Visit note: spraying contractor, trellised pears

The customer sprays pears for about forty growers and wants people out of the drift. He needs a driverless tracked sprayer, air-assisted and electrostatic, that he trailers from farm to farm. We would build about 30 a year. It is a middle-priced machine: he compares quotes, but a lost spraying day costs him more.

**Work**
- 300 L of liquid. Sprays at 0.8 m/s and climbs 15 degrees with a full tank.
- Two hours between charges. His chargers give 48 V, 30 A.
- Rows are 2.5 to 3.5 m apart. Leaves up to 1 m from the outlets must be wetted on both sides.
- Every orchard is trained differently, so his men must be able to re-aim the spray on site with hand tools.

**Size**
- At most 2.3 m long, 1.6 m wide and 1.6 m high, in any spraying position.
- 500 kg dry at most.
- His trailer's wheel arches are 1.1 m apart and 250 mm high. The machine has to drive in between them.
- Wet alleys: mean ground pressure up to 35 kPa when full, and 100 mm clear between the tracks.

**Handling**
- Filled by a man on the ground, from a bowser on the right. Filler no higher than 1.1 m.
- Works in rain and its own mist, and is hosed down daily.
- His own mechanic changes the wear parts with hand tools.

**Safety**
- If it drives into somebody, it must stop before anything hard reaches them.
- Whatever moves the air must be out of finger reach to ISO 13857.

Our shop is an ordinary farm-machinery works: welding, sawing, machining, sheet work and painting. Castings, forgings, mouldings, rubber, springs, gears, printed parts and electronics come from regional suppliers.

## Design

**What the slope and the turn ask for**

Dry mass and liquid give 450 + 300 = 750 kg. On 15 degrees the slope pulls with 750 × 9.81 × sin 15° = 1.9 kN, and I allow 6 % for rolling. An eleven-tooth sprocket on a 72 mm pitch track moves 792 mm a turn, a radius of 126 mm, so each side needs about 150 N m. Turning on the spot is worse. With friction at 0.7 and 675 mm of track on the ground, the scrub moment is 0.7 × 7,360 N × 0.675 / 4 = 870 N m. Over an 800 mm gauge, with rolling added, that is about 165 N m a side.

A 4.8 N m servo motor behind a 40:1 gearbox gives 173 N m at 90 % efficiency, and 400 N m at its peak for turning on a slope. At 3,000 rpm the machine does 0.99 m/s.

Two 180 mm rubber tracks load the ground with 7,360 / (2 × 0.18 × 0.675) = 30 kPa.

**Fitting two drives between the wheel arches**

The tracks measure 980 mm over their outsides. Motors in line with the sprockets are the simple answer, but gearbox, motor, brake and encoder take 120 + 213 = 333 mm a side and I have 290. Widening by 86 mm, plus the 40 mm that a motor needs to leave its gearbox, brings the tracks to 1,106 mm, and they no longer pass the arches. I use right-angle gearboxes with hollow shafts, so the motors lie fore and aft, with 51 mm free behind each.

Track pull must stay out of the gearbox. The 42CrMo4 sprocket shaft runs in its own two 6206 bearings, 60 mm apart, with the sprocket 44 mm outside the outer one. At peak torque the pull is 400 / 0.126 = 3.2 kN, which puts 3.2 × 104 / 60 = 5.5 kN on that bearing, about half its static rating. Counting only the 24 mm left under the key seat, torsion is 147 MPa. The key's flank sees 132 MPa.

Four rollers a side carry the weight. Their axles sit in open slots of a bent channel, so with the track off, a roller drops out once two bolts are undone. The idler slides in the track beam, is set by an M16 screw and is then clamped. I leave out a recoil spring, so a stone in the track loads the idler and shaft directly. Neither that load nor the track's tension is in these sums: both must be worked out before release, and a spring fitted if axle or shaft can't take them.

**Where the weight goes**

The boom belongs at the rear, where its mist falls behind the sensors. The tank balances it from the front: its middle lies 50 mm behind the front roller, so the liquid stays over the ground contact. The 45 kg battery hangs low between the tracks. The gearboxes set the clearance, at 115 mm.

The frame is welded S235 box tube: 60 × 60 × 4 between the tracks, 40 × 60 × 3 for the main rails, 40 × 40 × 2 for the deck. At 30 a year, sawn tube and laser-cut plate need no tooling. The tank is an exception. A rotomoulded HDPE body gives rounded corners, strap grooves and a sump in one piece, and one mould is enough. Its size varies by about 1 %, so the stops round it stand 13 mm off and rubber pads are chosen to fill all but 3 mm of the gap, which leaves the tank room to grow in the sun. Two steel straps hold it down.

**Moving air through a thin boom**

Eleven heads, 145 mm apart along each pipe, make an arch. Each lets air out through a 30 mm bore. For 0.18 m³/s, 0.18 / (11 × 707 mm²) gives 23 m/s. Whether that turns leaves at 1 m only an orchard can show.

An axial fan blowing straight out would be cheaper, but the air has to pass a 76 mm pipe first. A 360 mm wheel at 3,000 rpm has a tip speed of 57 m/s. As an axial fan I expect about 0.5 kPa from it; as a centrifugal wheel with backward-leaning blades, about 1.9 kPa. I take the second, at an estimated 2.0 N m from a 2.4 N m motor. The wheel is welded aluminium on a keyed hub. A spun bell leads air into its eye with 2 mm of clearance, and a rolled scroll in a steel drum leads it up to the pipe.

A one-piece arch would be stiffer, but it fits only one kind of trellis. I split it at two knees. Each wing pivots on an M8 bolt, and a second bolt in an arc slot clamps it anywhere within 8 degrees up or down. A wing of about 5 kg at three times its weight turns with 5 × 9.81 × 3 × 0.21 = 31 N m when fully raised, or 0.5 kN at the slot's 62 mm radius. A tight M8 holds about 2 kN by friction. Every head also swings 20 degrees each way on its stub. The clamp screw lies in a notch that ends the swing and keeps the head on.

**Charging the spray, not the machine**

Putting high voltage on the liquid would make tank, pump and hoses live. I charge by induction: liquid and frame are earthed, and a brass ring at 7 kV surrounds each jet. The ring is potted inside a PVC holder, so no wet surface is live. A 100 MOhm resistor in each head limits a leak to 7,000 V / 100 MOhm = 0.07 mA.

The head housings are moulded acetal. At 330 a year the mould pays back slowly, but the crossed bores of barrel and socket would be slow to machine. Deflectors, ring holders, stems and caps are turned.

**Liquid, wires and stopping**

A 20 L/min diaphragm pump draws from the sump through a ball valve and a suction filter. The regulator's surplus stirs the tank. Both ends of the nozzle line are fed, and its tubes and leads hang in loops long enough for the heads' full swing. The motor drivers sit under the hood behind a splash bulkhead. The fuse block, safety relay, computer and control board are in a cabinet on the left, which keeps the right free for filling.

Spring brakes hold 200 N m at each sprocket, so the full machine slows at 2 × 200 / 0.126 / 750 = 4.2 m/s². From 1.0 m/s, with 50 ms of delay, it would stop in 170 mm, but only if the tracks grip with a friction of about 0.45, which wet grass may not give. So the controller caps the speed at 0.8 m/s, which takes 0.8² / (2 × 4.2) + 0.8 × 0.05 = 0.12 m. Foam edges on the front bumper and on the cabinet's front wall trip after 25 mm and give 200 more. The front one is 1,150 mm wide: if it were only as wide as the tank, the tank's side stops would reach some 30 mm past it. Down 15 degrees a stop from 0.8 m/s would take about 230 mm, more than the foam gives, so the controller limits descents to 0.6 m/s.

**Building and servicing it**

The frame is welded and coated first. Motor drivers, rollers, travel drives and tracks follow, then the battery from below, pump and plumbing, tank, cabinet, fan, boom, and last the hood and the front sensors. Two jobs are awkward: the battery comes out only with the tracks on 150 mm ramps, and changing the left track means lifting the wired cabinet aside on its cables. A jack must carry the 45 kg battery down, which may take higher ramps.

**Against the customer's list**

- Length: met, 2.06 of 2.3 m. Width: met, about 1.43 of 1.6 m with both wings raised, which leaves 0.53 m a side in a 2.5 m row. Height: met, 1.45 of 1.6 m.
- Dry mass: 450 kg by estimate, to be weighed. A rough tally of the drawn pieces comes nearer 480 of the 500 allowed, without the missing foam. So they must be added up exactly, the sums with 750 kg redone, and steel taken out if it passes 500.
- Wheel arches: met. The tracks are 980 mm wide. What is wider than 1.1 m passes above the 250 mm arches: the front foam's lower edge is 265 mm up, the cabinet door's 286 mm.
- Ground pressure: met, 30 of 35 kPa. Clearance: met, 115 mm for the 100 asked.
- 300 L: met, with 343 L to the brim.
- Climbing 15 degrees full: met on paper, 150 of 173 N m, if the ground gives a friction of tan 15° = 0.27, to be tested wet.
- Spraying at 0.8 m/s: met on the level and uphill, missed on 15 degree descents, where it does 0.6. For 0.8 there, both foam edges must give at least 230 + 30 = 260 mm, and the weighing and the braking tests must show whether that is enough.
- Two hours: 4.8 kWh / 2.2 kW = 2.2 h, a thin margin, to be tested. With a tenth of the capacity worn away it is under two, so the battery must grow or the draw fall.
- His chargers: met for current, open for voltage. 100 Ah at 30 A takes a little over three hours. Whether their end voltage suits lithium iron phosphate must be asked of him.
- Wetting both leaf sides at 1 m: to be tested.
- Re-aiming with hand tools: met.
- Filling: met. The lid's top is at 0.92 m, of 1.1 allowed, and its centre 157 mm in from the tank's right side.
- Rain and hosing: rain to be tested, hosing missed. The cabinet door has filtered louvres, so no jet may be aimed at it. A closed door must replace it, once the heat inside is worked out.
- Wear parts with hand tools: met for tracks, sprockets, complete rollers and spray tips, with the awkward left track. Missed for the wheel and shaft bearings, which are press fits and need a press. So the spares list must offer them ready fitted, in units that bolt on: the road roller and the idler wheel, each with axle, bearings and seals, and the drive shaft in its housing, with bearings, seal and keys. Before a drive shaft comes out, its gearbox and motor must be propped, as they hang on the same four screws.
- Stopping on contact: to be tested straight ahead of the two foam edges. On paper 200 - 120 = 80 mm of foam is left on the level, and to stop within the foam there takes a friction of only 0.2. Down 15 degrees at 0.6 m/s it takes about 0.4, which wet grass may not give, so braking tests on wet grass must set the downhill limit. Missed elsewhere. With the wings raised, the right tip stands about 140 mm outside the foam at chest height and the left one about 40 mm, and the rear has no edge for reversing, nor the flanks for turning. Somebody lying down passes under the front foam and meets tracks and gearboxes. The wing tips and flanks need foam of their own, the front a lower edge that fits between the arches, and the 240 mm of length left must also hold a rear edge, with reversing slowed to suit.
- Finger reach: met. The grille is 58 mm from the nearest turning part, and ISO 13857 asks 20 mm for slots up to 8 mm. With 2 mm webs the inner slots would open to 8.05 mm at their outer ends, and 80 mm would be needed. The webs are 2.2 mm wide, which leaves 2π × 64 / 40 - 2.2 = 7.85 mm.
- Price: not costed, which must be done before he gets a quote.

**Still to do**

None of this is in the model that follows. All five points hold up its release.

1. Draw the foam for the wing tips, the flanks, the rear and low at the front, deepen the two edges, then settle the speeds on wet grass.
2. Seal the cabinet.
3. Try out the battery jack.
4. Work out the stone load and the track's tension, and fit a spring if axle or shaft needs it.
5. Add up the dry mass and redo the sums that use it, then enlarge the battery or cut the draw.

design.py (build123d, millimetres) builds the pieces and their assembly, and ends with product, the parts list, where each made piece names the folder of its shop programs. Its other words: bodies: what moves as one, the first standing still; joins: how the copies of a body hold; joints: a tree, each at 0 in the pose drawn; stops: copies that meet at the end of a range; couples: gears, screws, belts and cables; rolls: how it runs on the floor; cables: drawn only; order: each copy with the way it comes from, and how far; show: about six seconds of the product at work; along: threaded on before the wire is fixed; carries: the load of its use; yearly: how many are made in a year; spec: the ratings, loads, sizes and flows of such a product; drives: what moves each axis; tools: tool points with their payload; tolerances: datums, sizes and fits that matter, by piece. Part 1 of 6:

FILE: design.py
"""Tracked orchard spraying robot: air-assisted, electrostatic, 48 V. x to the right, y forward, z up; y = 0 is the rear face of the deck."""

import math
from functools import cache

from build123d import *


SIDES = (-1, 1)  # left, right
RIGHT, LEFT, FRONT, REAR, UP, DOWN = (1, 0, 0), (-1, 0, 0), (0, 1, 0), (0, -1, 0), (0, 0, 1), (0, 0, -1)
BASE = (Align.CENTER, Align.CENTER, Align.MIN)
CLEAR = {3: 3.4, 4: 4.5, 5: 5.5, 6: 6.6, 8: 9, 10: 11, 12: 13.5}  # clearance holes
COARSE = {3: 0.5, 4: 0.7, 5: 0.8, 6: 1, 8: 1.25, 10: 1.5, 12: 1.75, 16: 2}  # thread pitches
G14, G14_PITCH, G12, G12_PITCH, G34, G34_PITCH = 13.16, 1.337, 20.96, 1.814, 26.44, 1.814  # ISO 228 pipe threads G1/4, G1/2 and G3/4
RIVET_NUT_HOLE, BIG_NUT_HOLE, CLINCH_HOLE, VENT = 9, 11, 5.4, 6.5  # for rivet nuts M6 and M8, clinch nuts M4, and vents, which also take cable clips
WELD_NUT, WELD_NUT_COLLAR, WELD_NUT_HOLE = (14, 6.5), (10.4, 8.8, 0.9), 10.6  # DIN 929 M8: flats and height, its centring collar, and the hole that takes the collar

# Rubber tracks, 180 x 72 x 40
TRACK_X, TRACK_W, TRACK_LINKS = 400, 180, 40
CARCASS, TREAD, GUIDE_H, GUIDE_X, WINDOW = 22, 14, 20, (14, 29), (24, 42)
WHEEL_R, AXLE_Z, IDLER_Y = 115, 195, 150
SPROCKET_Y, TEETH, TOOTH_H = 1189, 11, 14
ROLLER_R, ROLLER_YS = 55, (360, 585, 810, 1035)
ROLLER_Z = CARCASS + TREAD + ROLLER_R

# Roller and idler hubs on 6204 bearings
B6204, HUB_W, HUB_D, HUB_BORE, BEARING_Z, SEAL_Z = (20, 47, 14), 120, 64, 38, 36, 52
AXLE_L, AXLE_COLLAR, AXLE_TAP, RIM_Z = 126, 28, (23, 28), 32  # the length is that over the sleeves
AXLE_END, AXLE_FLATS, FLAT_START, SLOT_PLAY = 68, 15, 62.5, 0.2  # each end lies in its slot and stops 1 short of the washer, so that its bolt clamps wall, sleeve and bearing
AXLE_WASHER = (10.5, 28, 4)  # DIN 6340; at the bolts' 40 N m, 20 kN, wall, shim and sleeve bear 115 MPa at most. The seats are masked from paint
DISC_T, DISC_PLAY, FLANGE_D, FLANGE_T, DISC_PCD = 20, 0.3, 110, 14, 88
SHIM = (32, 1)  # one at each end of an axle, chosen from 0.5 to 1.5 thick and pushed in once the wheel is in its slots
CHANNEL_T, CHANNEL_Y, CHANNEL_LOW, MUD_WINDOW, MUD_WINDOW_Z, SPROCKET_NOTCH = 5, (335, 1060), 72, (110, 34), 112, (50, 20)
FORK_T, BRIDGE_T, FORK_H, FORK_REACH, FORK_PAD, SLIDER_L = 8, 15, 50, 123, 70, 200
LUG_T, LUG_Y, TENSION_RISE, TENSION_L = 20, 347, 52, 120
FORK_CLAMP_YS, FORK_CLAMP_L = (355, 440), 25
JAW_W = AXLE_L + 2 * SHIM[1]

# Sprocket drive on 6206 bearings; sizes run outward from the gearbox face
B6206, DRIVE_BEARINGS, DRIVE_SEAL, DRIVE_SEAL_Z = (30, 62, 16), (-2, 58), (45, 62, 8), 76
DRIVE_T, DRIVE_PCD, SPIGOT_D, SPIGOT_Z, HOUSING_END, HOUSING_FLANGE = 10, 120, 80, -4, 85, (145, 12)
SHAFT_D, SHAFT_COLLAR, SHAFT_ENDS, SHAFT_TAP, DRIVE_HUB_END = 28, 36, (-120, 161), (24, 30), 162
END_CAP, SEAT_PRESS, SHAFT_PRESS = (42, 8), 0.02, 0.01  # the ring that turns is pressed: N7 in the wheels, k6 on the shaft
SEAT_BAND = (-0.013, 0.012)  # about the wheels' seats as drawn: 47 N7
SEAT_PLAY, END_FLOAT, SEAL_PRESS = 0.02, 0.3, 0.2  # the standing outer rings slide in H7 seats, so that the bearings are never clamped against each other
CIRCLIP, CIRCLIP_GROOVE, CIRCLIP_LAND = (28.6, 35.6, 1.5), 1.6, 3  # DIN 471 30
KEY, KEY_SEAT, KEY_ZS = (8, 7, 80), 4, (-62, 117)  # DIN 6885 A: 57 MPa on the flank at rated torque, 132 at the peak
GEARBOX_R, GEARBOX_W, GEARBOX_INPUT, RATIO = 80, 120, 115, 40
# Motors: flange, pilot, bolt circle, bolt, body length, rotor diameter and length
TRAVEL_MOTOR, SMALL_MOTOR = (110, 95, 130, 8, 140, 60, 70), (80, 70, 90, 6, 135, 42, 60)
MOTOR_SHAFT, MOTOR_KEY, MOTOR_FLANGE, MOTOR_SHOULDER, BRAKE_L, ENCODER_L = (19, 40), (6, 12.3), 10, 8, 45, 28

# Frame: box tubes as width, height, wall
BEAM, SLIDER, RAIL, DECK, POST, DUCT = (60, 60, 4), (50, 50, 4), (40, 60, 3), (40, 40, 2), (30, 30, 2), (120, 60, 2)
BEAM_Y, CROSS_YS, STAY_Y = (330, 1035), (365, 780), 990  # 51 is free behind each travel motor, which leaves its gearbox in 40
DECK_L, DECK_W, DECK_Z, RAIL_X = 1400, 1000, 410, 270
DECK_YS = (20, 380, 590, 850, 1120, 1380)
BUMPER_L, BUMPER_Z = 600, 170
FRONT_BUMPER_L, FRONT_BUMPER_GAP = 2 * TRACK_X + TRACK_W, 25  # as wide as the tracks
# The foam safety edges trip in 25 and give 200 more. With a full tank and 50 ms of delay the machine stops in 120 from the 0.8 m/s
# that the controller allows, and in about 140 on 15 degrees from the 0.6 m/s that it allows downhill.
EDGE, EDGE_RAIL, EDGE_R, EDGE_LEAD = (150, 300), 8, 20, 10  # height and depth
EDGE_W, EDGE_TAPER, EDGE_STUDS = 1100, 25, (-400, 0, 400)  # at the front: the rail is as wide as the tank's side stops, and the foam overhangs it by its taper
SIDE_EDGE, SIDE_EDGE_TAPER, SIDE_EDGE_AT, SIDE_EDGE_STUDS = (-45, 80), 40, (-55, 95), (60, 100)  # on the cabinet's front wall, out past its door
RADAR, RADAR_Z, RADAR_SCREW = (90, 64, 30), 590, 42
EYE, EYE_X = (36, 20, 8), -40  # on the rack, under the fan
RACK_X, RACK_YS, RACK_LOW, RACK_TOP, RACK_LEVELS, FAN_POST_TOP = 195, (-15, -235), 280, 745, (315, 475, 730), 1140
HOOD_POST_X, HOOD_POST_YS, HOOD_BRACE_Z = 300, (15, 385), 825
CORNER_POST_X, CORNER_POST_TOP = 465, 700
SIDE_POST_TOP, CABINET_POST_TOP, POST_CAP = 930, 785, (55, 4)
SKIRT_SCREW_Z = 680
BAY, BAY_T, SHELF_T, FLOOR_T, EARTH_AT = (930, 336), 4, 3, 1.5, (14, 60)  # the earth wire trails midway between the tracks
RAIL_CLIP_YS, MAST_CLIP_ZS, DECK_CLIP_X, CLIP_EYES = (540, 720), (440, 780), -160, (12, 24, 28)  # cable and hose clips
BULKHEAD_CLIPS, STOP_CLIP = ((-255, 660), (-150, 960)), (0, 780)  # on its front and on its back
MAST_FOOT, MAST_TOP, LIDAR_PLATE, LIDAR_SCREW = 60, 900, (110, 5), 36
BEAM_LOW, BEAM_TOP, DECK_LOW = AXLE_Z - BEAM[1] / 2, AXLE_Z + BEAM[1] / 2, DECK_Z - DECK[1]
RAIL_LOW, DRIVE_X, SIDE_X = DECK_LOW - RAIL[1], RAIL_X + RAIL[0] / 2, (DECK_W - DECK[0]) / 2
SIDE_POST_X, BUMPER_TOP, SHELF_Z = (POST[0] - DECK_W) / 2, BUMPER_Z + DECK[1] / 2, RACK_LEVELS[1] + POST[1] / 2
BAY_Y, RACK_Y, MAST_Y = sum(DECK_YS[:2]) / 2, sum(RACK_YS) / 2, DECK_L + MAST_FOOT - DECK[0] / 2
RAIL_L, RAIL_Z, SLIDER_PLAY = DECK_L + FRONT_BUMPER_GAP, DECK_LOW - RAIL[1] / 2, BEAM[0] - 2 * BEAM[2] - SLIDER[0]

# Battery under the deck
BATTERY, BATTERY_FEET, TRAY, TRAY_T, TRAY_BOLT_X = (410, 340, 195), (222, 120), (492, 475, 35), 3, 170
BATTERY_Y, BATTERY_SOCKET, BATTERY_SOCKET_AT = sum(CROSS_YS) / 2, (60, 40, 22), (-160, -115)

# Tank: 300 L of liquid, 343 to the brim
TANK_W, TANK_Y, TANK_H, TANK_NOSE, TANK_R, TANK_WALL = 1030, (DECK_YS[2] - DECK[0] / 2, DECK_L), 465, (400, 160), 40, 7
GROOVE, GROOVE_SLOPE, STRAP, STRAP_X = (36, 6), 15, (30, 2), 200
STUD, STUD_LAP, STRAP_LUG, STRAP_TAKE_UP = (10, 140), 75, (40, 60, 8), 30  # the straps' draw bolts
KERB, KERB_ZS, KERB_FLARE, SIDE_STOP_YS, END_STOP_X = (100, 5), (376, 406, 436, 490), (30, 25), (700, 1270), 300  # the stops round the tank
# 13 a side takes the moulding's 1 % and the frame's 3; a pad, chosen from 3 to 16 thick, then fills all but the 3 that the tank grows in the sun.
KERB_GAP, PAD, PAD_Z = 13, (90, 36, 10), 468
FILLER_AT, FILLER_D = (358, 215), 200  # within reach from the right
SUMP, SUMP_RADII = (200, 170, 60), (12, 20)  # top, bottom, depth
PORT_D, PORT_L, AGITATOR_AT, RELIEF_AT, LEVEL_AT = 25, 16, (-400, 72), (-360, 398), (0, 380)
TANK_L, TANK_Z = TANK_Y[1] - TANK_Y[0], DECK_Z + FLOOR_T

# Hood and rear panels
SKIN, HOOD_Z, HOOD_X, HOOD_L, HOOD_SLOPE, HOOD_FLANKS, SKIRT_Z = 1.5, 1098, 340, 540, 70, (165, 345), 580
HOOD_SCREW_YS, PANEL_X, LEG_X, LEG_Z, LEG_FLANGE = (60, 270, 480), 213, (432, 500), (420, 665), 45
PANEL_SCREWS = ((HOOD_POST_X, 800), (HOOD_POST_X, 1040), (CORNER_POST_X, 450), (CORNER_POST_X, 660))
ANTENNA_AT, LEG_SEAM = (-125, 440), 1
HOOD_STOP_AT = (150, 150)  # forward, and down the right flank
BULKHEAD_X, BULKHEAD_Z, BULKHEAD_SCREW_ZS = (-318, 470), (465, 1060), (520, 1000)

# Fan
FAN_Z, GUARD_D, DRUM_D, DRUM_W, DRUM_T, BACK_T, FAN_BOLT_Z = 1030, 490, 480, 178, 2, 6, 80
RING_BORE, RING_T, RING_PCD, RING_SCREWS, DRAIN = 440, 6, 456, 6, (8, 3, 14)  # the drain: hole, angle, and way from the ring, clear of the pump's breather
BELL_T, BELL_STEP, BELL_MOUTH, BELL_R = 2, 82, 256, 40
BELL_DEPTH, BELL_THROAT, BELL_LIP = 145, 150, 5  # behind the finger guard
GUARD_RIM_T, WIRE, WIRE_BEND, GUARD_H, GUARD_KNEE, GUARD_RING, GUARD_DISC, LONG_WIRES = 2, 3, 25, 52, 26, (300, 7), (90, 1.5), 20
DOME_RADII, DOME_H, DOME_BLENDS = (20, 37), 12, (45, 4)
WIRE_FOOT, WIRE_FLAT, WIRE_ENDS = 241, 168, (32, 142)
IMPELLER_D, IMPELLER_EYE, IMPELLER_T, IMPELLER_Z, FAN_HUB = 360, 158, 3, 20, (50, 90, 42)
SCROLL_R, SCROLL_ANGLES, SCROLL_ZS, SCROLL_LIP = 220, (114, 255), (18, 181), -61
HUB_CAP, SLEEVE = (30, 4), (14, 2.5)
GRILLE, GRILLE_WEB, GRILLE_BANDS = 246, 2.2, ((26, 64, 40), (68, 114, 72))  # slots: from, to, count
# At 3000 rpm the air meets the blades without shock at 0.22 m3/s, which is what the heads and the eye's gap pass: 1.9 kPa for 2.0 N m.
BLADES, BLADE, BLADE_R, BLADE_LEAN, BLADE_TAB = 10, (112, 25), 124, 33, 70
DUCT_RISE, DUCT_FLANGE, DUCT_BOLTS, GASKET_T, GASKET_GAP = (228, 270), (140, 108, 6), (45, 44), 2, 1.6
FAN_Y = RACK_YS[0] - POST[0] / 2

# Boom
PIPE, BOOM_Y, BOOM_Z, KNEE_X, WING_SLOPE, WING_SWING = (76, 2), -100, 1395, 255, 45, 8
CROWN_L, WING_SPAN, CUFF, ELBOW_T, ELBOW_R, NECK_IN = 430, (22, 528), 25, 5, 50, 21
HEAD_PITCH, FIRST_HEAD, HEAD_Y = 145, 70, -215
CROWN_AIMS, WING_AIMS, HEAD_SWING = (-20, 0, 20), (50, 60, 65, 70), 20  # degrees from upright
STUB, STUB_IN = (32, 1.5), 32
YOKE_T, YOKE_BOLTS, SLOT_R, KNEE_WASHER = 12, ((-90, 150), (90, 150), (-60, 205), (60, 205)), 62, (8.7, 16.6, 2.5)
KNEE_HOLE, WING_LUG, LUG_TAIL, LUG_DEPTH, LUG_LANDING = 8.5, (165, 50, 5), 18, 27, (48, 60)
END_T, END_SCREWS = 6, (16, -4)
WING_DRAIN = 5
WING_HEADS = [FIRST_HEAD + k * HEAD_PITCH for k in range(len(WING_AIMS))]
FLANGE_Z = FAN_Z + DUCT_RISE[1]
NECK_Z = FLANGE_Z + 2 * DUCT_FLANGE[2] + GASKET_GAP

# Spray head: z runs along the jet from the stub's axis
HEAD_D, BARREL, HEAD_WALL, HEAD_TAIL, HEAD_FLOOR, HEAD_END = 54, 50, 3, -48, -45, 52
NOSE_PITCH, NOSE_THREAD, NOSE_RELIEF = 1.5, (27, 36), 3  # M50 x 1.5
SOCKET, SOCKET_SEAT, SOCKET_END, CLAMP_AT, CLAMP_W, CLAMP_HOLE, SLIT = 38, 26, 58, (48, -17), 30, 4.2, 2
NOTCH = (5, 12.2)  # across the stub, for the clamp screw: width, floor from the axis
HOLDER, HOLDER_WALL, ELECTRODE_Z, ELECTRODE_T, ELECTRODE_PLAY, MOUTH = (30, 48, 7), 2, 38, 3, 0.2, 42
STEM_TAIL, STEM_HEX, STEM_D, STEM_BORE, STEM_END, CAP = -58, (17, 7), 12, 6, 17.5, (17, 8, 21.5)
RESISTOR, RESISTOR_AT, RESISTOR_BARB, HEAD_DRAIN, HEAD_DRAIN_X = (6, 50), (0, -14.5), (0.45, 0.5, 3), 4, 15.5
POT, POT_Y = (24, 12, 24), -19  # the resistor's potted foot
TROUGH_RADII, TROUGH_DEPTH = (HOLDER[0] / 2 + HOLDER_WALL, HOLDER[1] / 2 - HOLDER_WALL), HOLDER[2] - HOLDER_WALL

# Cabinet: x runs aft, y up, z out from its back
CABINET, CABINET_Y, CABINET_Z, DOOR_FLANGE, DOOR_PLAY, DOOR_GAP = (340, 420, 165), 300, 500, 26, 2, 4
CABINET_BOLTS, ACCESS_HOLE = ((0, 184), (0, 52), *[(s * 140, DECK_Z - DECK[1] / 2 - CABINET_Z) for s in SIDES]), 13
GLANDS, GLAND_D, GLAND_BORE, GLAND_WINDOW = [(x, y) for y in (-50, 0) for x in (-40, -84, -128)], 25, 17, (120, 100)
INSERTS, INSERT_WEB = ((1, 10), (2, 5), (1, 10), (3, 6), (5, 4), (4, 4)), 1.3  # each gland's holes and their size, and the least rubber round one
BUTTON_AT, ISOLATOR_AT, LAMP_AT = (5, 110), (-88, 95), (110, 100)
STOP_AT, CHARGE_AT, BACK_OFF_AT, RELEASE_AT = (145, 95), (-175, 110), (98, 112), (56, 112)  # on the front wall
LOUVRE, LOUVRE_YS = (220, 30), (-125, 0, 125)
DOOR_LUG, DOOR_LUG_ZS, DOOR_LUG_REACH, DOOR_SCREW_IN, DOOR_HOLE, DOOR_WASHER = (24, 2), (132, 150), (10, 29), 21, 7, (4.3, 14, 1.5)
DOOR_SCREW_XS = (60, 90)  # below and above: the door fits only with its louvres sloping outward
CHASSIS, CHASSIS_T, CHASSIS_Z, CHASSIS_SCREWS = (310, 390), 2.5, 10, (286, 366)
BOARD, BOARD_T, BOARD_HOLES, BOARD_AT, BOARD_Z = (160, 110), 1.6, (150, 100), (50, 115), 10
# Sockets on the board, from its middle
BOARD_PLUGS = {"left valves": (-32, 47), "right valves": (18, 47), "high voltage": (50, 47), "supply": (-62, -45), "receiver": (-14, -47), "computer": (6, -47), "button": (30, -47), "CAN": (52, -47),
               "valve supply": (-62, 22), "run": (68, 16), "level": (68, 0), "pressure": (68, -14)}
# Flanged units: length, width, height, then their place; each has a screw in an ear at both ends
EAR, EAR_T = 6, 3
RECEIVER, COMPUTER, CONVERTER = ((80, 60, 28), (-92, 146)), ((120, 90, 40), (60, 0)), ((110, 64, 36), (60, -90))
FUSE_BLOCK, CONTACTOR, TERMINALS = ((100, 36, 32), (64, -158)), ((60, 60, 70), (-85, -135)), ((80, 24, 22), (-92, 52))
RELAY, PRECHARGE = ((90, 45, 60), (-92, 90)), ((50, 28, 30), (-25, -140), 90)
DRIVER, DRIVER_XS, BUSBAR, HV_MODULE = (150, 100, 45), (-110, 10, 130, 250), ((110, 44, 30), (-225, 290)), ((100, 60, 40), (-200, 130))
HV_TOWER = (14, 40)
CHOPPER, FUSE = ((150, 80, 45), (380, BAY_Y)), ((90, 36, 32), (-200, 520))  # in the bay, and on the bulkhead just over the battery's socket

# Liquid circuit
PUMP_AT, PUMP_RISE, PUMP_FEET, MOUNT = (20, RACK_Y), 95, ((-120, -60), (-120, 60), (60, -60), (60, 60)), (25, 20)
FILTER_AT, FILTER_ZS, REGULATOR_AT, REGULATOR_ZS, VALVE_AT = (-345, -58), (560, 600), (-435, 97), (565, 605), (-412, 90)
BREATHER, BREATHER_AT = (40, 36, 82), (11, 45)  # cup, height, neck; along the pump, and over its axis
VALVE_RISE, VALVE_FOOT, VALVE_EAR, SPOUT_L, FITTING_RISE, FITTING_BARB = 85, (120, 40, 8), 50, 50, 22, 45
DRAIN_AT, SUCTION_FILTER_X, SHELF_DRAIN, HOSE_SLOT, HOSE_SLOT_X = (130, 95), -10, (40, 130), (80, 38), -280
BARB, BAND, WASHER = 26, 9, (6.4, 12, 1.6)  # every barb's free length, its clip's width, and the feet's washers ISO 7089 M6
SUCTION, PRESSURE, RISING = (19, 27), (13, 20), (16, 24)  # hoses: the bore, which is also the barb, and the outside
DISTRIBUTOR, DISTRIBUTOR_AT, DISTRIBUTOR_ZS, DISTRIBUTOR_BORE, OUTLET_ZS = (56, 34, 110), (-284, 1003), (968, 1040), 8, (-5, 28)


def at(x, y, z, up=UP, along=None):
    """A place whose z axis points along up."""
    along = along or (FRONT if abs(up[0]) > 0.9 else RIGHT)
    return Plane((x, y, z), along, up).location


def grid(width, height):
    return [(a * width / 2, b * height / 2) for b in SIDES for a in SIDES]


def polar(radius, angle, centre=(0, 0)):
    return (centre[0] + radius * math.cos(math.radians(angle)), centre[1] + radius * math.sin(math.radians(angle)))


def circle_of(diameter, count, start=0):
    return [polar(diameter / 2, start + 360 * k / count) for k in range(count)]


def outline(corners, radius=0):
    """A polygon; a corner (x, y, r) is rounded by r, the others by radius."""
    if sum(a[0] * b[1] - a[1] * b[0] for a, b in zip(corners, [*corners[1:], corners[0]])) < 0:
        corners = corners[::-1]
    face = Face(Wire.make_polygon([c[:2] for c in corners]))
    for c in corners:
        if r := c[2] if len(c) > 2 else radius:
            face = face.fillet_2d(r, [face.vertices().sort_by_distance((c[0], c[1], 0))[0]])
    return face


def folded(line, thickness, radius):
    """The section of bent sheet that lies to the left of line, with that inner bend radius."""
    ways = [(Vector(b) - Vector(a)).normalized() for a, b in zip(line, line[1:])]
    near, far = [], []
    for point, a, b in zip(line, [ways[0], *ways], [*ways, ways[-1]]):
        shift, turn = Vector(-a.Y - b.Y, a.X + b.X) * (thickness / (1 + a.dot(b))), a.cross(b).Z
        radii = (0, 0) if abs(turn) < 1e-9 else (radius + thickness, radius) if turn > 0 else (radius, radius + thickness)
        near.append((*point, radii[0]))
        far.append((point[0] + shift.X, point[1] + shift.Y, radii[1]))
    return outline(near + far[::-1])


def turned(profile, mode=Mode.ADD):
    """Revolves (radius, z) corners about z."""
    revolve(Plane.XZ * outline(profile), Axis.Z, mode=mode)


def rod(d, start, end, place=Location(), mode=Mode.ADD):
    with Locations(place * Pos(0, 0, min(start, end))):
        Cylinder(d / 2, abs(end - start), align=BASE, mode=mode)


def bore(d, start, end, place=Location()):
    rod(d, start, end, place, Mode.SUBTRACT)


def block(xs, ys, zs, mode=Mode.ADD):
    with Locations((sum(xs) / 2, sum(ys) / 2, sum(zs) / 2)):
        Box(*(abs(b - a) for a, b in (xs, ys, zs)), mode=mode)


def holes(d, points, start=-50, end=50):
    with Locations([(*p, start) for p in points]):
        Cylinder(d / 2, end - start, align=BASE, mode=Mode.SUBTRACT)


def hexagon(flats, start, end, place=Location()):
    extrude(place * Pos(0, 0, start) * outline(circle_of(flats / math.cos(math.pi / 6), 6)), amount=end - start)


def blind_thread(place, d, pitch, depth, drilled):
    """A tapped hole into the face at place, with the drill's run-out and point under it."""
    core = round(d - pitch, 1) / 2
    section = outline([(0, 0), (d / 2, 0), (d / 2, -depth), (core, -depth), (core, -drilled), (0, -drilled - 0.6 * core)])
    revolve(place * (Plane.XZ * section), Axis.Z.located(place), mode=Mode.SUBTRACT)


def both_ends(half):
    """A profile that is alike on both sides of z = 0."""
    return [*half, *[(r, -z) for r, z in half[::-1]]]


# ---------------------------------------------------------------- frame: S235 box tube and plate, MAG welded

def box_tube(axis, section, length, drilled=()):
    """Centred on its origin. Width lies along x, on a tube along x along y. drilled: (point, outward normal, diameter, depth)."""
    width, height, wall = section
    plane = {"X": Plane.YZ, "Y": Plane.XZ, "Z": Plane.XY}[axis]
    with BuildPart() as tube:
        with BuildSketch(plane):
            RectangleRounded(width, height, 2 * wall)
            RectangleRounded(width - 2 * wall, height - 2 * wall, wall, mode=Mode.SUBTRACT)
        extrude(amount=length / 2, both=True)
        for point, normal, d, depth in drilled:
            bore(d, -depth, 0, at(*point, normal))
    return tube.part


def wall_hole(section, normal, d, along=(0, 0, 0), through=False):
    half = section[1 if normal[2] else 0] / 2
    return (tuple(a + n * half for a, n in zip(along, normal)), normal, d, 2 * half if through else section[2] + 1)


def vent(section, normal=DOWN):
    """Lets the air out of a tube that is welded shut at both ends."""
    return [wall_hole(section, normal, VENT)]


def upright(low, top, drilled=(), normal=REAR, d=RIVET_NUT_HOLE, through=False):
    """A post with holes at heights above the ground."""
    return box_tube("Z", POST, top - low, [wall_hole(POST, normal, d, (0, 0, z - (low + top) / 2), through) for z in drilled])


def make_track_beam():
    return box_tube("Y", BEAM, BEAM_Y[1] - BEAM_Y[0], [wall_hole(BEAM, RIGHT, WELD_NUT_HOLE, (0, y - sum(BEAM_Y) / 2, 0)) for y in FORK_CLAMP_YS])


def make_cross_member():
    return box_tube("X", BEAM, 2 * TRACK_X - BEAM[0], [wall_hole(BEAM, DOWN, BIG_NUT_HOLE, (s * TRAY_BOLT_X, 0, 0)) for s in SIDES])


def make_drive_stay():
    return box_tube("X", BEAM, TRACK_X - BEAM[0] / 2 - DRIVE_X - DRIVE_T, vent(BEAM))


def make_riser():
    return box_tube("Z", RAIL, RAIL_LOW - BEAM_TOP, vent(RAIL, RIGHT))


def make_main_rail():
    return box_tube("Y", RAIL, RAIL_L, [wall_hole(RAIL, RIGHT, VENT, (0, y - RAIL_L / 2, 0)) for y in RAIL_CLIP_YS])


def make_deck_tube():
    return box_tube("X", DECK, DECK_W - 2 * DECK[0], [wall_hole(DECK, DOWN, VENT, (DECK_CLIP_X, 0, 0))])


def make_strap_tube():
    return box_tube("X", DECK, DECK_W - 2 * DECK[0], [wall_hole(DECK, REAR, BIG_NUT_HOLE, (s * STRAP_X, 0, 0)) for s in SIDES])


def make_front_strap_tube():
    return box_tube("X", DECK, DECK_W - 2 * DECK[0], vent(DECK))


def make_strap_lug():
    """The origin is the stud's axis."""
    width, length, thick = STRAP_LUG
    with BuildPart() as lug:
        with BuildSketch():
            with Locations((0, 15 - length / 2)):
                RectangleRounded(width, length, 6)
        extrude(amount=thick)
        holes(CLEAR[STUD[0]], [(0, 0)])
    return lug.part


def tank_stop(overhang):
    """Welded on the deck's edge, joggled out round the tank and flared to lead it in. x runs outward, y up from the ground."""
    (width, thick), out = KERB, overhang + KERB_GAP
    line = list(zip((out, out, 0, 0), KERB_ZS[::-1]))
    with BuildPart() as stop:
        extrude(folded([polar(KERB_FLARE[0], 90 - KERB_FLARE[1], line[0]), *line], thick, thick), amount=width / 2, both=True)
    return stop.part


OVERHANGS = ((TANK_W - DECK_W) / 2, GROOVE[1])  # of the tank over the deck: sides, ends


def make_side_stop():
    return tank_stop(OVERHANGS[0])


def make_end_stop():
    return tank_stop(OVERHANGS[1])


def make_tank_pad():
    with BuildPart() as pad:
        with BuildSketch():
            RectangleRounded(*PAD[:2], 5)
        extrude(amount=PAD[2])
    return pad.part


def make_left_side_rail():
    return box_tube("Y", DECK, DECK_L, [wall_hole(DECK, LEFT, RIVET_NUT_HOLE, (0, CABINET_Y - x - DECK_L / 2, 0)) for x, _ in CABINET_BOLTS[2:]])


def make_right_side_rail():
    return box_tube("Y", DECK, DECK_L)


def make_dropper():
    return box_tube("Z", DECK, RAIL_LOW - BUMPER_TOP + DECK[1])


def make_bumper():
    return box_tube("X", DECK, BUMPER_L)


def make_front_bumper():
    """The safety edge's studs and lead pass through it."""
    drilled = [*[(x, CLEAR[6]) for x in EDGE_STUDS], (DECK_CLIP_X, EDGE_LEAD + 1)]
    return box_tube("X", RAIL, FRONT_BUMPER_L, [wall_hole(RAIL, FRONT, d, (x, 0, 0), True) for x, d in drilled])


def make_fan_post():
    return upright(BUMPER_TOP, FAN_POST_TOP, [FAN_Z + s * FAN_BOLT_Z for s in SIDES], d=SLEEVE[0] + 0.2, through=True)


def make_post_sleeve():
    """Keeps the fan's bolt from crushing the post; its welds are dressed flush."""
    with BuildPart() as sleeve:
        rod(SLEEVE[0], 0, POST[0])
        bore(SLEEVE[0] - 2 * SLEEVE[1], 0, POST[0])
    return sleeve.part


def make_rack_post():
    return upright(RACK_LOW, RACK_TOP)


def make_rack_cross_bar():
    return box_tube("X", POST, 2 * RACK_X - POST[0], vent(POST))


def make_rack_side_bar():
    return box_tube("Y", POST, RACK_YS[0] - RACK_YS[1] - POST[0], vent(POST))


def make_rack_eye():
    """Stands on y = 0."""
    outer, inner, thick = EYE
    with BuildPart() as eye:
        with BuildSketch():
            with Locations((0, outer / 2)):
                Circle(outer / 2)
            Rectangle(inner, outer / 2, align=(Align.CENTER, Align.MIN))
        extrude(amount=thick / 2, both=True)
        holes(inner, [(0, outer / 2)])
    return eye.part


def make_left_hood_post():
    return upright(DECK_Z, HOOD_Z - POST[1], FILTER_ZS + DISTRIBUTOR_ZS)


def make_right_hood_post():
    return upright(DECK_Z, HOOD_Z - POST[1], [z for _, z in PANEL_SCREWS[:2]])


def make_front_hood_post():
    return upright(DECK_Z, HOOD_Z - POST[1], BULKHEAD_SCREW_ZS, FRONT)


def make_hood_brace():
    return box_tube("Y", POST, HOOD_POST_YS[1] - HOOD_POST_YS[0] - POST[0], vent(POST))


def make_hood_bar():
    return box_tube("Y", POST, HOOD_L, [wall_hole(POST, UP, RIVET_NUT_HOLE, (0, y - HOOD_L / 2, 0)) for y in HOOD_SCREW_YS])


def make_corner_post():
    middle, screws = (DECK_Z + CORNER_POST_TOP) / 2, [*[(REAR, z) for _, z in PANEL_SCREWS[2:]], (RIGHT, SKIRT_SCREW_Z)]
    return box_tube("Z", POST, CORNER_POST_TOP - DECK_Z, [wall_hole(POST, way, RIVET_NUT_HOLE, (0, 0, z - middle)) for way, z in screws])


def make_side_post():
    return upright(DECK_Z, SIDE_POST_TOP, REGULATOR_ZS, FRONT)


def make_side_tie():
    return box_tube("X", POST, -SIDE_POST_X - HOOD_POST_X - POST[0], vent(POST))


def make_fan_tie():
    """Props the fan posts on the hood posts, in line with the side tie."""
    return box_tube("X", POST, 2 * HOOD_POST_X - POST[0], vent(POST, FRONT))  # behind the fan


def make_cabinet_post():
    return upright(DECK_Z, CABINET_POST_TOP, [CABINET_Z + y for _, y in CABINET_BOLTS[:2]], LEFT)


def make_post_cap():
    with BuildPart() as cap:
        with BuildSketch():
            RectangleRounded(POST_CAP[0], POST_CAP[0], 8)
        extrude(amount=POST_CAP[1])
    return cap.part


def make_mast_foot():
    return box_tube("Y", DECK, MAST_FOOT)


def make_mast():
    middle, drilled = (DECK_Z + MAST_TOP) / 2, [*[(LEFT, VENT, z) for z in MAST_CLIP_ZS], *[(FRONT, RIVET_NUT_HOLE, RADAR_Z + s * RADAR_SCREW) for s in SIDES]]
    return box_tube("Z", POST, MAST_TOP - DECK_Z, [wall_hole(POST, way, d, (0, 0, z - middle)) for way, d, z in drilled])


def make_lidar_plate():
    with BuildPart() as plate:
        rod(LIDAR_PLATE[0], 0, LIDAR_PLATE[1])
        holes(CLEAR[6], circle_of(2 * LIDAR_SCREW, 2))
    return plate.part


def axle_slot(depth):
    """Open toward -x, with a flared mouth. Its sides take the axle's flats, and the load presses the axle's round flank on its end."""
    flat, r = AXLE_FLATS / 2 + SLOT_PLAY, B6204[0] / 2 + SLOT_PLAY
    corner = math.sqrt(r ** 2 - flat ** 2) - SLOT_PLAY
    half = [(corner, flat), (4 - depth, flat), (-depth, flat + 3)]
    line = [*half, *[(x, -y) for x, y in half[::-1]]]
    return Face(Wire([*map(Edge.make_line, line, line[1:]), Edge.make_three_point_arc(line[-1], (r - SLOT_PLAY, 0), line[0])]))


def make_roller_channel():
    """Open downward; the origin is the middle of its top. Mud leaves by the windows between the rollers."""
    half, depth, middle = JAW_W / 2 + CHANNEL_T, BEAM_LOW - CHANNEL_LOW, sum(CHANNEL_Y) / 2
    with BuildPart() as channel:
        extrude(Plane.XZ * folded([(half, -depth), (half, 0), (-half, 0), (-half, -depth)], CHANNEL_T, 6), amount=CHANNEL_Y[1] - middle, both=True)
        for y in ROLLER_YS:
            extrude(at(0, y - middle, ROLLER_Z - BEAM_LOW, RIGHT, UP) * axle_slot(ROLLER_Z - CHANNEL_LOW), amount=half, both=True, mode=Mode.SUBTRACT)
        with BuildSketch(Plane.YZ):
            with Locations([((a + b) / 2 - middle, MUD_WINDOW_Z - BEAM_LOW) for a, b in zip(ROLLER_YS, ROLLER_YS[1:])]):
                SlotOverall(*MUD_WINDOW)
        extrude(amount=half, both=True, mode=Mode.SUBTRACT)
        with BuildSketch():
            with Locations((0, CHANNEL_Y[1] - middle)):
                RectangleRounded(SPROCKET_NOTCH[0], 2 * SPROCKET_NOTCH[1], 10)
        extrude(amount=-CHANNEL_T, mode=Mode.SUBTRACT)
    return channel.part


def make_drive_plate():
    """x runs forward and y up from the sprocket's axis."""
    rear, top, low = CROSS_YS[1] + BEAM[0] / 2 - SPROCKET_Y, RAIL_LOW + 35 - AXLE_Z, BEAM_LOW - AXLE_Z - 12
    with BuildPart() as plate:
        extrude(outline([(rear, low, 3), (-130, low, 30), (-60, -GEARBOX_R, 30), (GEARBOX_R, -GEARBOX_R, 70), (GEARBOX_R, top, 10), (rear, top, 10)]), amount=DRIVE_T)
        extrude(outline([(rear + 40, 50), (-110, 50), (-110, 100), (rear + 40, 100)], 20), amount=DRIVE_T, mode=Mode.SUBTRACT)
        holes(SPIGOT_D + 0.4, [(0, 0)])
        holes(CLEAR[10], circle_of(DRIVE_PCD, 4, 45))
    return plate.part


def make_tension_lug():
    with BuildPart() as lug:
        extrude(outline([(-22, 0), (22, 0), (22, 46, 15), (-22, 46, 15)]), amount=LUG_T)
        holes(16, [(0, TENSION_RISE - BEAM[1] / 2)])
    return lug.part


def ears(size, place, turn=0):
    """The two screws of a flanged unit."""
    return [polar(s * (size[0] / 2 + EAR), turn, place) for s in SIDES]


BAY_UNITS = [*[(DRIVER, (x, BAY_Y)) for x in DRIVER_XS], BUSBAR, HV_MODULE, CHOPPER]
BAY_SCREWS = [p for unit in BAY_UNITS for p in ears(*unit, 90)]
VALVE_BOLTS, DRAIN_BOLTS, SHELF_BOLTS = ([polar(s * VALVE_EAR, turn, place) for s in SIDES] for turn, place in ((45, VALVE_AT), (0, DRAIN_AT), (0, (SUCTION_FILTER_X, RACK_Y))))


def make_bay_plate():
    with BuildPart() as plate:
        with BuildSketch():
            RectangleRounded(*BAY, 6)
            with Locations((HOSE_SLOT_X, VALVE_AT[1] - BAY_Y)):
                SlotOverall(*HOSE_SLOT, mode=Mode.SUBTRACT)
        extrude(amount=BAY_T)
        holes(4, [(x, y - BAY_Y) for x, y in BAY_SCREWS])  # M4
        holes(CLEAR[6], [(EARTH_AT[0], EARTH_AT[1] - BAY_Y)])  # masked round the hole
        holes(CLEAR[6], [(x, y - BAY_Y) for x, y in VALVE_BOLTS + DRAIN_BOLTS])
    return plate.part


def make_pump_shelf():
    with BuildPart() as shelf:
        with BuildSketch():
            RectangleRounded(2 * RACK_X - POST[0] - 16, RACK_YS[0] - RACK_YS[1] + 10, 6)
        extrude(amount=SHELF_T)
        holes(CLEAR[6], [(PUMP_AT[0] + x, y) for x, y in PUMP_FEET])
        holes(CLEAR[6], [(x, y - RACK_Y) for x, y in SHELF_BOLTS])
        holes(SHELF_DRAIN[0], [(SHELF_DRAIN[1], 0)])
    return shelf.part


def make_tank_floor():
    with BuildPart() as floor:
        with BuildSketch():
            RectangleRounded(DECK_W - DECK[0], TANK_L - DECK[0] / 2, 6)
        extrude(amount=FLOOR_T)
        holes(30, grid(DECK_W / 2, TANK_L * 2 / 3))  # drains
        holes(SUMP[0] + 2 * SUMP_RADII[0] + 2, [(0, 0)])
    return floor.part


def make_battery_tray():
    width, length, lip = TRAY
    with BuildPart() as tray:
        extrude(Plane.XZ * folded([(width / 2, -lip), (width / 2, 0), (-width / 2, 0), (-width / 2, -lip)], TRAY_T, 3), amount=length / 2, both=True)
        holes(CLEAR[8], grid(2 * TRAY_BOLT_X, CROSS_YS[1] - CROSS_YS[0]))
        holes(CLEAR[8], grid(2 * BATTERY_FEET[0], 2 * BATTERY_FEET[1]))
    return tray.part


# ---------------------------------------------------------------- running gear

TRACK_WHEELS = [(SPROCKET_Y, AXLE_Z, WHEEL_R), (IDLER_Y, AXLE_Z, WHEEL_R), (ROLLER_YS[0], ROLLER_Z, ROLLER_R), (ROLLER_YS[-1], ROLLER_Z, ROLLER_R)]


def track_wraps():
    """Each wheel with the angles at which the track meets and leaves it."""
    pairs = zip(TRACK_WHEELS, TRACK_WHEELS[1:] + TRACK_WHEELS[:1])
    leaves = [math.degrees(math.atan2(b[1] - a[1], b[0] - a[0]) - math.acos((a[2] - b[2]) / math.dist(a[:2], b[:2]))) for a, b in pairs]
    return [(wheel, leaves[k - 1], leaves[k - 1] + (leaves[k] - leaves[k - 1]) % 360) for k, wheel in enumerate(TRACK_WHEELS)]


def track_line(out):
    """The closed line that lies so far outside the wheels."""
    arcs = [[polar(wheel[2] + out, angle, wheel) for angle in (a, (a + b) / 2, b)] for wheel, a, b in track_wraps()]
    return [edge for arc, after in zip(arcs, arcs[1:] + arcs[:1]) for edge in (Edge.make_three_point_arc(*arc), Edge.make_line(arc[2], after[0]))]


def track_links(shift):
    """A place on the cords for each link, x outward; shift counts in links from a sprocket tooth."""
    edges, places = track_line(CARCASS / 2), []
    length = sum(e.length for e in edges)
    for k in range(TRACK_LINKS):
        run = ((k + shift) * length / TRACK_LINKS - math.radians(track_wraps()[0][1]) * (WHEEL_R + CARCASS / 2)) % length
        for edge in edges:
            if run <= edge.length:
                way = edge % (run / edge.length)
                places.append(Pos(edge @ (run / edge.length)) * Rot(0, 0, math.degrees(math.atan2(-way.X, way.Y))))
                break
            run -= edge.length
    return places


def make_rubber_track():
    """Tread bars outside, two rows of guide lugs inside, a window for the sprocket between the steel cores."""
    half = CARCASS / 2
    inside, outside, tips = (Face(Wire(track_line(out))) for out in (0, CARCASS, CARCASS + TREAD))
    bar = outline([(0, -24), (half + TREAD + 1, -13), (half + TREAD + 1, 13), (0, 24)])
    guide = outline([(0, -15), (-half - GUIDE_H, -7), (-half - GUIDE_H, 7), (0, 15)])
    window = outline([(-half - 6, -WINDOW[1] / 2), (half + 4, -WINDOW[1] / 2), (half + 4, WINDOW[1] / 2), (-half - 6, WINDOW[1] / 2)])
    with BuildPart() as track:
        extrude(Plane.YZ * (outside - inside), amount=TRACK_W / 2, both=True)
        for side in SIDES:
            extrude([Plane.YZ.offset(side * GUIDE_X[0]) * f for p in track_links(0.5 + side / 4) for f in ((p * bar) & tips).faces()], amount=TRACK_W / 2 - GUIDE_X[0], dir=(side, 0, 0))
            extrude([Plane.YZ.offset(side * GUIDE_X[0]) * (p * guide) for p in track_links(0.5)], amount=GUIDE_X[1] - GUIDE_X[0], dir=(side, 0, 0))
        extrude([Plane.YZ * (p * window) for p in track_links(0)], amount=WINDOW[0] / 2, both=True, mode=Mode.SUBTRACT)
    return track.part


def hub_bore():
    """Seats for two 6204 bearings and their lip seals. The axle's collar alone spaces the bearings: the second is pressed in by both rings until it meets the collar."""
    seat, end, shoulder = (B6204[1] - SEAT_PRESS) / 2, HUB_W / 2, BEARING_Z - END_FLOAT / 2
    turned(both_ends([(0, end), (seat + 1, end), (seat, end - 1), (seat, shoulder), (HUB_BORE / 2, shoulder)]), Mode.SUBTRACT)


def make_road_roller():
    """Two rims that run outside the guide lugs."""
    end = HUB_W / 2
    with BuildPart() as roller:
        turned(both_ends([(0, end), (ROLLER_R - 3, end), (ROLLER_R, end - 3), (ROLLER_R, RIM_Z), (HUB_D / 2, RIM_Z)]))
        hub_bore()
    return roller.part


def make_axle():
    """It stands still, so the inner rings slide on: h6. Its ends carry the machine in their slots, and their flats keep it from turning."""
    seat = B6204[0] / 2 - 0.005
    with BuildPart() as axle:
        turned(both_ends([(0, AXLE_END), (seat - 0.5, AXLE_END), (seat, AXLE_END - 0.5), (seat, BEARING_Z), (AXLE_COLLAR / 2, BEARING_Z)]))
        for side in SIDES:
            blind_thread(at(0, 0, side * AXLE_END, (0, 0, side)), 10, COARSE[10], *AXLE_TAP)
            for flank in SIDES:
                block((flank * AXLE_FLATS / 2, flank * AXLE_COLLAR), (-AXLE_COLLAR, AXLE_COLLAR), (side * FLAT_START, side * AXLE_END), Mode.SUBTRACT)
    return axle.part


SLEEVE_Z = BEARING_Z + B6204[2]


def make_axle_sleeve():
    """Clamps the inner ring on the axle's collar; the seal's lip runs on it."""
    inside, outside, length = B6204[0] / 2 + 0.02, AXLE_COLLAR / 2, AXLE_L / 2 - SLEEVE_Z
    with BuildPart() as sleeve:
        turned([(inside, 0), (outside - 0.7, 0), (outside, 1.5), (outside, length), (inside, length)])
    return sleeve.part


def make_idler_hub():
    end, face = HUB_W / 2, DISC_T / 2
    with BuildPart() as hub:
        turned([(0, -end), (HUB_D / 2 - 1, -end), (HUB_D / 2, 1 - end), (HUB_D / 2, face), (FLANGE_D / 2, face), (FLANGE_D / 2, face + FLANGE_T),
                (HUB_D / 2, face + FLANGE_T), (HUB_D / 2, end - 1), (HUB_D / 2 - 1, end), (0, end)])
        hub_bore()
        holes(10, circle_of(DISC_PCD, 4))  # M10
    return hub.part


def make_idler_disc():
    with BuildPart() as disc:
        rod(2 * WHEEL_R, -DISC_T / 2, DISC_T / 2)
        holes(HUB_D + DISC_PLAY, [(0, 0)])
        holes(CLEAR[10], circle_of(DISC_PCD, 4))
        holes(36, circle_of(154, 8, 22.5))
    return disc.part


def make_fork_cheek():
    """x runs forward from the idler's axis."""
    tail = 24
    with BuildPart() as cheek:
        extrude(outline([(-tail, -FORK_H / 2, 12), (FORK_REACH, -FORK_H / 2), (FORK_REACH, FORK_H / 2), (-tail, FORK_H / 2, 12)]), amount=FORK_T / 2, both=True)
        extrude(axle_slot(tail), amount=FORK_T, both=True, mode=Mode.SUBTRACT)
    return cheek.part


def make_fork_bridge():
    """The tension screw bears on its raised pad."""
    half = [(JAW_W / 2 + FORK_T + 5, -FORK_H / 2 - 5, 4), (JAW_W / 2 + FORK_T + 5, FORK_H / 2 + 5, 4), (45, FORK_H / 2 + 5, 10), (20, FORK_PAD, 10)]
    with BuildPart() as bridge:
        extrude(outline([*half, *[(-x, y, r) for x, y, r in half[::-1]]]), amount=BRIDGE_T)
    return bridge.part


def make_fork_slider():
    return box_tube("Y", SLIDER, SLIDER_L)


def make_sprocket():
    tooth = outline([(WHEEL_R - 6, -19), (WHEEL_R + TOOTH_H, -8, 5), (WHEEL_R + TOOTH_H, 8, 5), (WHEEL_R - 6, 19)])
    with BuildPart() as sprocket:
        with BuildSketch():
            Circle(WHEEL_R)
            with PolarLocations(0, TEETH):
                add(tooth)
        extrude(amount=DISC_T / 2, both=True)
        holes(HUB_D + DISC_PLAY, [(0, 0)])
        holes(CLEAR[10], circle_of(DISC_PCD, 6, 30))
        holes(36, circle_of(154, 6))
    return sprocket.part


SPROCKET_FACE = TRACK_X - DRIVE_X - DISC_T / 2
DRIVE_HUB_START = DRIVE_BEARINGS[1] + B6206[2]
CIRCLIP_ZS = (DRIVE_BEARINGS[0] - CIRCLIP_GROOVE, DRIVE_BEARINGS[0])
KEY_TOP = SHAFT_D / 2 + KEY[1] - KEY_SEAT + 0.3


def make_sprocket_hub():
    """Its nose clamps the outer bearing and runs in the lip seal."""
    nose, start, end, back = DRIVE_SEAL[0] / 2, DRIVE_HUB_START, DRIVE_HUB_END, SPROCKET_FACE - FLANGE_T
    with BuildPart() as hub:
        turned([(SHAFT_D / 2 + 0.5, start), (nose - 1, start), (nose, start + 1.5), (nose, back), (FLANGE_D / 2, back), (FLANGE_D / 2, SPROCKET_FACE), (HUB_D / 2, SPROCKET_FACE),
                (HUB_D / 2, end - 1), (HUB_D / 2 - 1, end), (SHAFT_D / 2 + 0.5, end), (SHAFT_D / 2, end - 0.5), (SHAFT_D / 2, start + 0.5)])
        block((0, KEY_TOP), (-KEY[0] / 2, KEY[0] / 2), (start, end), Mode.SUBTRACT)
        holes(10, circle_of(DISC_PCD, 6, 30), back, SPROCKET_FACE)  # M10
    return hub.part


def key_seat(z):
    return Plane((SHAFT_D / 2 - KEY_SEAT, 0, z), UP, RIGHT)


def make_sprocket_shaft():
    """Its own two bearings locate it; the gearbox's hollow shaft is free to slide on the key."""
    (inner, outer), end, seat = SHAFT_ENDS, SHAFT_D / 2 - 0.015, (B6206[0] + SHAFT_PRESS) / 2
    first, collar, last = CIRCLIP_ZS[0] - CIRCLIP_LAND, (DRIVE_BEARINGS[0] + B6206[2], DRIVE_BEARINGS[1]), DRIVE_HUB_START - 1
    with BuildPart() as shaft:
        turned([(0, inner), (end - 1, inner), (end, inner + 1), (end, first), (seat - 0.5, first), (seat, first + 0.5), (seat, collar[0]), (SHAFT_COLLAR / 2, collar[0]),
                (SHAFT_COLLAR / 2, collar[1]), (seat, collar[1]), (seat, last - 0.5), (seat - 0.5, last), (end, last), (end, outer - 1), (end - 1, outer), (0, outer)])
        turned([(r, z) for r, zs in ((CIRCLIP[0] / 2, CIRCLIP_ZS), (SHAFT_D, CIRCLIP_ZS[::-1])) for z in zs], Mode.SUBTRACT)
        with BuildSketch(*map(key_seat, KEY_ZS)):
            SlotOverall(KEY[2], KEY[0])
        extrude(amount=KEY[1], mode=Mode.SUBTRACT)
        blind_thread(at(0, 0, outer), 12, COARSE[12], *SHAFT_TAP)
    return shaft.part


def end_cap(size, screw):
    """A thick washer that draws a hub onto its shaft."""
    with BuildPart() as cap:
        rod(size[0], 0, size[1])
        holes(CLEAR[screw], [(0, 0)])
    return cap.part


def make_shaft_cap():
    return end_cap(END_CAP, 12)


HOUSING_LAND = (DRIVE_BEARINGS[0] + B6206[2] + END_FLOAT / 2, DRIVE_BEARINGS[1] - END_FLOAT / 2)


def make_bearing_housing():
    """Its spigot passes the drive plate and centres the gearbox."""
    seat, body, rim, top = (B6206[1] + SEAT_PLAY) / 2, SPIGOT_D / 2 - 0.02, HOUSING_FLANGE[0] / 2, DRIVE_T + HOUSING_FLANGE[1]
    land = HOUSING_LAND
    with BuildPart() as housing:
        turned([(seat + 1, SPIGOT_Z), (body - 1, SPIGOT_Z), (body, SPIGOT_Z + 1), (body, DRIVE_T), (rim, DRIVE_T), (rim, top), (body, top), (body, HOUSING_END - 1),
                (body - 1, HOUSING_END), (seat + 1, HOUSING_END), (seat, HOUSING_END - 1), (seat, land[1]), (seat - 4, land[1]), (seat - 4, land[0]), (seat, land[0]), (seat, SPIGOT_Z + 1)])
        holes(CLEAR[10], circle_of(DRIVE_PCD, 4, 45))
    return housing.part

# ---------------------------------------------------------------- tank, hood, distributor

def tank_corners(inset):
    """The side view under the straps, moved in by inset; y runs from the rear, z from the tank's bottom."""
    slope, top = math.atan2(TANK_NOSE[1], TANK_NOSE[0]), TANK_H - GROOVE[1]
    return [(inset, GROOVE[1] + inset), (TANK_L - inset, GROOVE[1] + inset), (TANK_L - inset, top - TANK_NOSE[1] - inset * math.tan(math.pi / 4 - slope / 2)),
            (TANK_L - TANK_NOSE[0] - inset * math.tan(slope / 2), top - inset), (inset, top - inset)]


def sump_section(wall):
    top, bottom, depth = SUMP
    slope = math.atan2(top - bottom, 2 * depth)
    setback = wall * math.tan(math.pi / 4 - slope / 2)
    return outline([(0, wall - depth), (bottom / 2 - setback, wall - depth, SUMP_RADII[1] - wall), (top / 2 - setback, wall, SUMP_RADII[0] + wall),
                    (top / 2 + 20, wall), (top / 2 + 20, depth), (0, depth)])


def tank_body(wall):
    """The outside, or with wall the room within. A drum with rounded edges and a sump in the middle of its floor; two grooves with sloping sides take the straps."""
    inset, run = wall - GROOVE[1], GROOVE[1] / math.tan(math.radians(GROOVE_SLOPE))
    gap = GROOVE[0] / 2 + wall * math.tan(math.radians(GROOVE_SLOPE / 2)) + run
    drum, core = Plane.YZ * outline(tank_corners(inset), TANK_R - inset), Plane.YZ * outline(tank_corners(wall), TANK_R - wall)
    with BuildPart() as body:
        extrude(drum, amount=TANK_W / 2 - wall, both=True)
        fillet([e for k in (0, -1) for e in body.faces().sort_by(Axis.X)[k].edges()], TANK_R - wall)
        for side in SIDES:
            extrude(Pos(side * STRAP_X, 0, 0) * (drum - core), amount=gap, both=True, mode=Mode.SUBTRACT)
            for flank in SIDES:
                wall_face = Pos(side * STRAP_X + flank * gap, 0, 0) * drum
                extrude(wall_face if flank < 0 else -wall_face, amount=run, taper=GROOVE_SLOPE)
        revolve(Pos(0, TANK_L / 2) * (Plane.XZ * sump_section(wall)), Axis((0, TANK_L / 2, 0), UP))
    return body.part


TANK_PORTS = (at(0, TANK_L / 2, -SUMP[2], DOWN), at(AGITATOR_AT[0], -GROOVE[1], AGITATOR_AT[1], REAR), at(*LEVEL_AT, TANK_H),
              at(RELIEF_AT[0], -GROOVE[1], RELIEF_AT[1], REAR))  # outlet, agitator, level sensor, and the relief return above the liquid


def make_tank():
    outside, room = tank_body(0), tank_body(TANK_WALL)
    with BuildPart() as tank:
        add(outside)
        add(room, mode=Mode.SUBTRACT)
        holes(FILLER_D, [FILLER_AT], TANK_H - TANK_WALL, TANK_H)
        for port in TANK_PORTS:
            bore(PORT_D, -TANK_WALL, 0, port)
    return tank.part


STRAP_TIP = DECK_LOW + STRAP_TAKE_UP


def make_tank_strap():
    """Bolted to the deck at the rear; the stud on its front end draws it down over the tank."""
    bolt = DECK_Z - DECK[1] / 2 - TANK_Z
    with BuildPart() as strap:
        extrude(Plane.YZ * folded([(0, bolt - 16), *tank_corners(0)[:1:-1], (TANK_L, STRAP_TIP - TANK_Z)], STRAP[1], TANK_R), amount=STRAP[0] / 2, both=True)
        bore(CLEAR[8], 0, STRAP[1], at(0, 0, bolt, REAR))
    return strap.part


def flank_end(side):
    x, z = polar(HOOD_FLANKS[side > 0], -HOOD_SLOPE, (HOOD_X, 0))
    return side * x, z


HOOD_STOP_X, HOOD_STOP_Z = polar(SKIN, 90 - HOOD_SLOPE, polar(HOOD_STOP_AT[1], -HOOD_SLOPE, (HOOD_X, 0)))
HOOD_STOP = Pos(HOOD_STOP_X, HOOD_STOP_AT[0], HOOD_STOP_Z) * Rot(0, HOOD_SLOPE, 0)


def make_hood():
    """The origin is under its top, at the rear edge. The right flank ends in a skirt that is screwed to the corner post."""
    skirt = CORNER_POST_X + POST[0] / 2
    knee = (skirt, (HOOD_X - skirt) * math.tan(math.radians(HOOD_SLOPE)))
    with BuildPart() as hood:
        extrude(Plane.XZ * folded([flank_end(-1), (-HOOD_X, 0), (HOOD_X, 0), knee, (skirt, SKIRT_Z - HOOD_Z)], SKIN, 2), amount=-HOOD_L)
        holes(CLEAR[6], [(s * HOOD_POST_X, y) for s in SIDES for y in HOOD_SCREW_YS])
        holes(16.5, [ANTENNA_AT])
        bore(22.5, -2 * SKIN, SKIN, HOOD_STOP)
        bore(CLEAR[6], 0, SKIN, at(skirt, HOOD_POST_YS[0], SKIRT_SCREW_Z - HOOD_Z, RIGHT))
    return hood.part
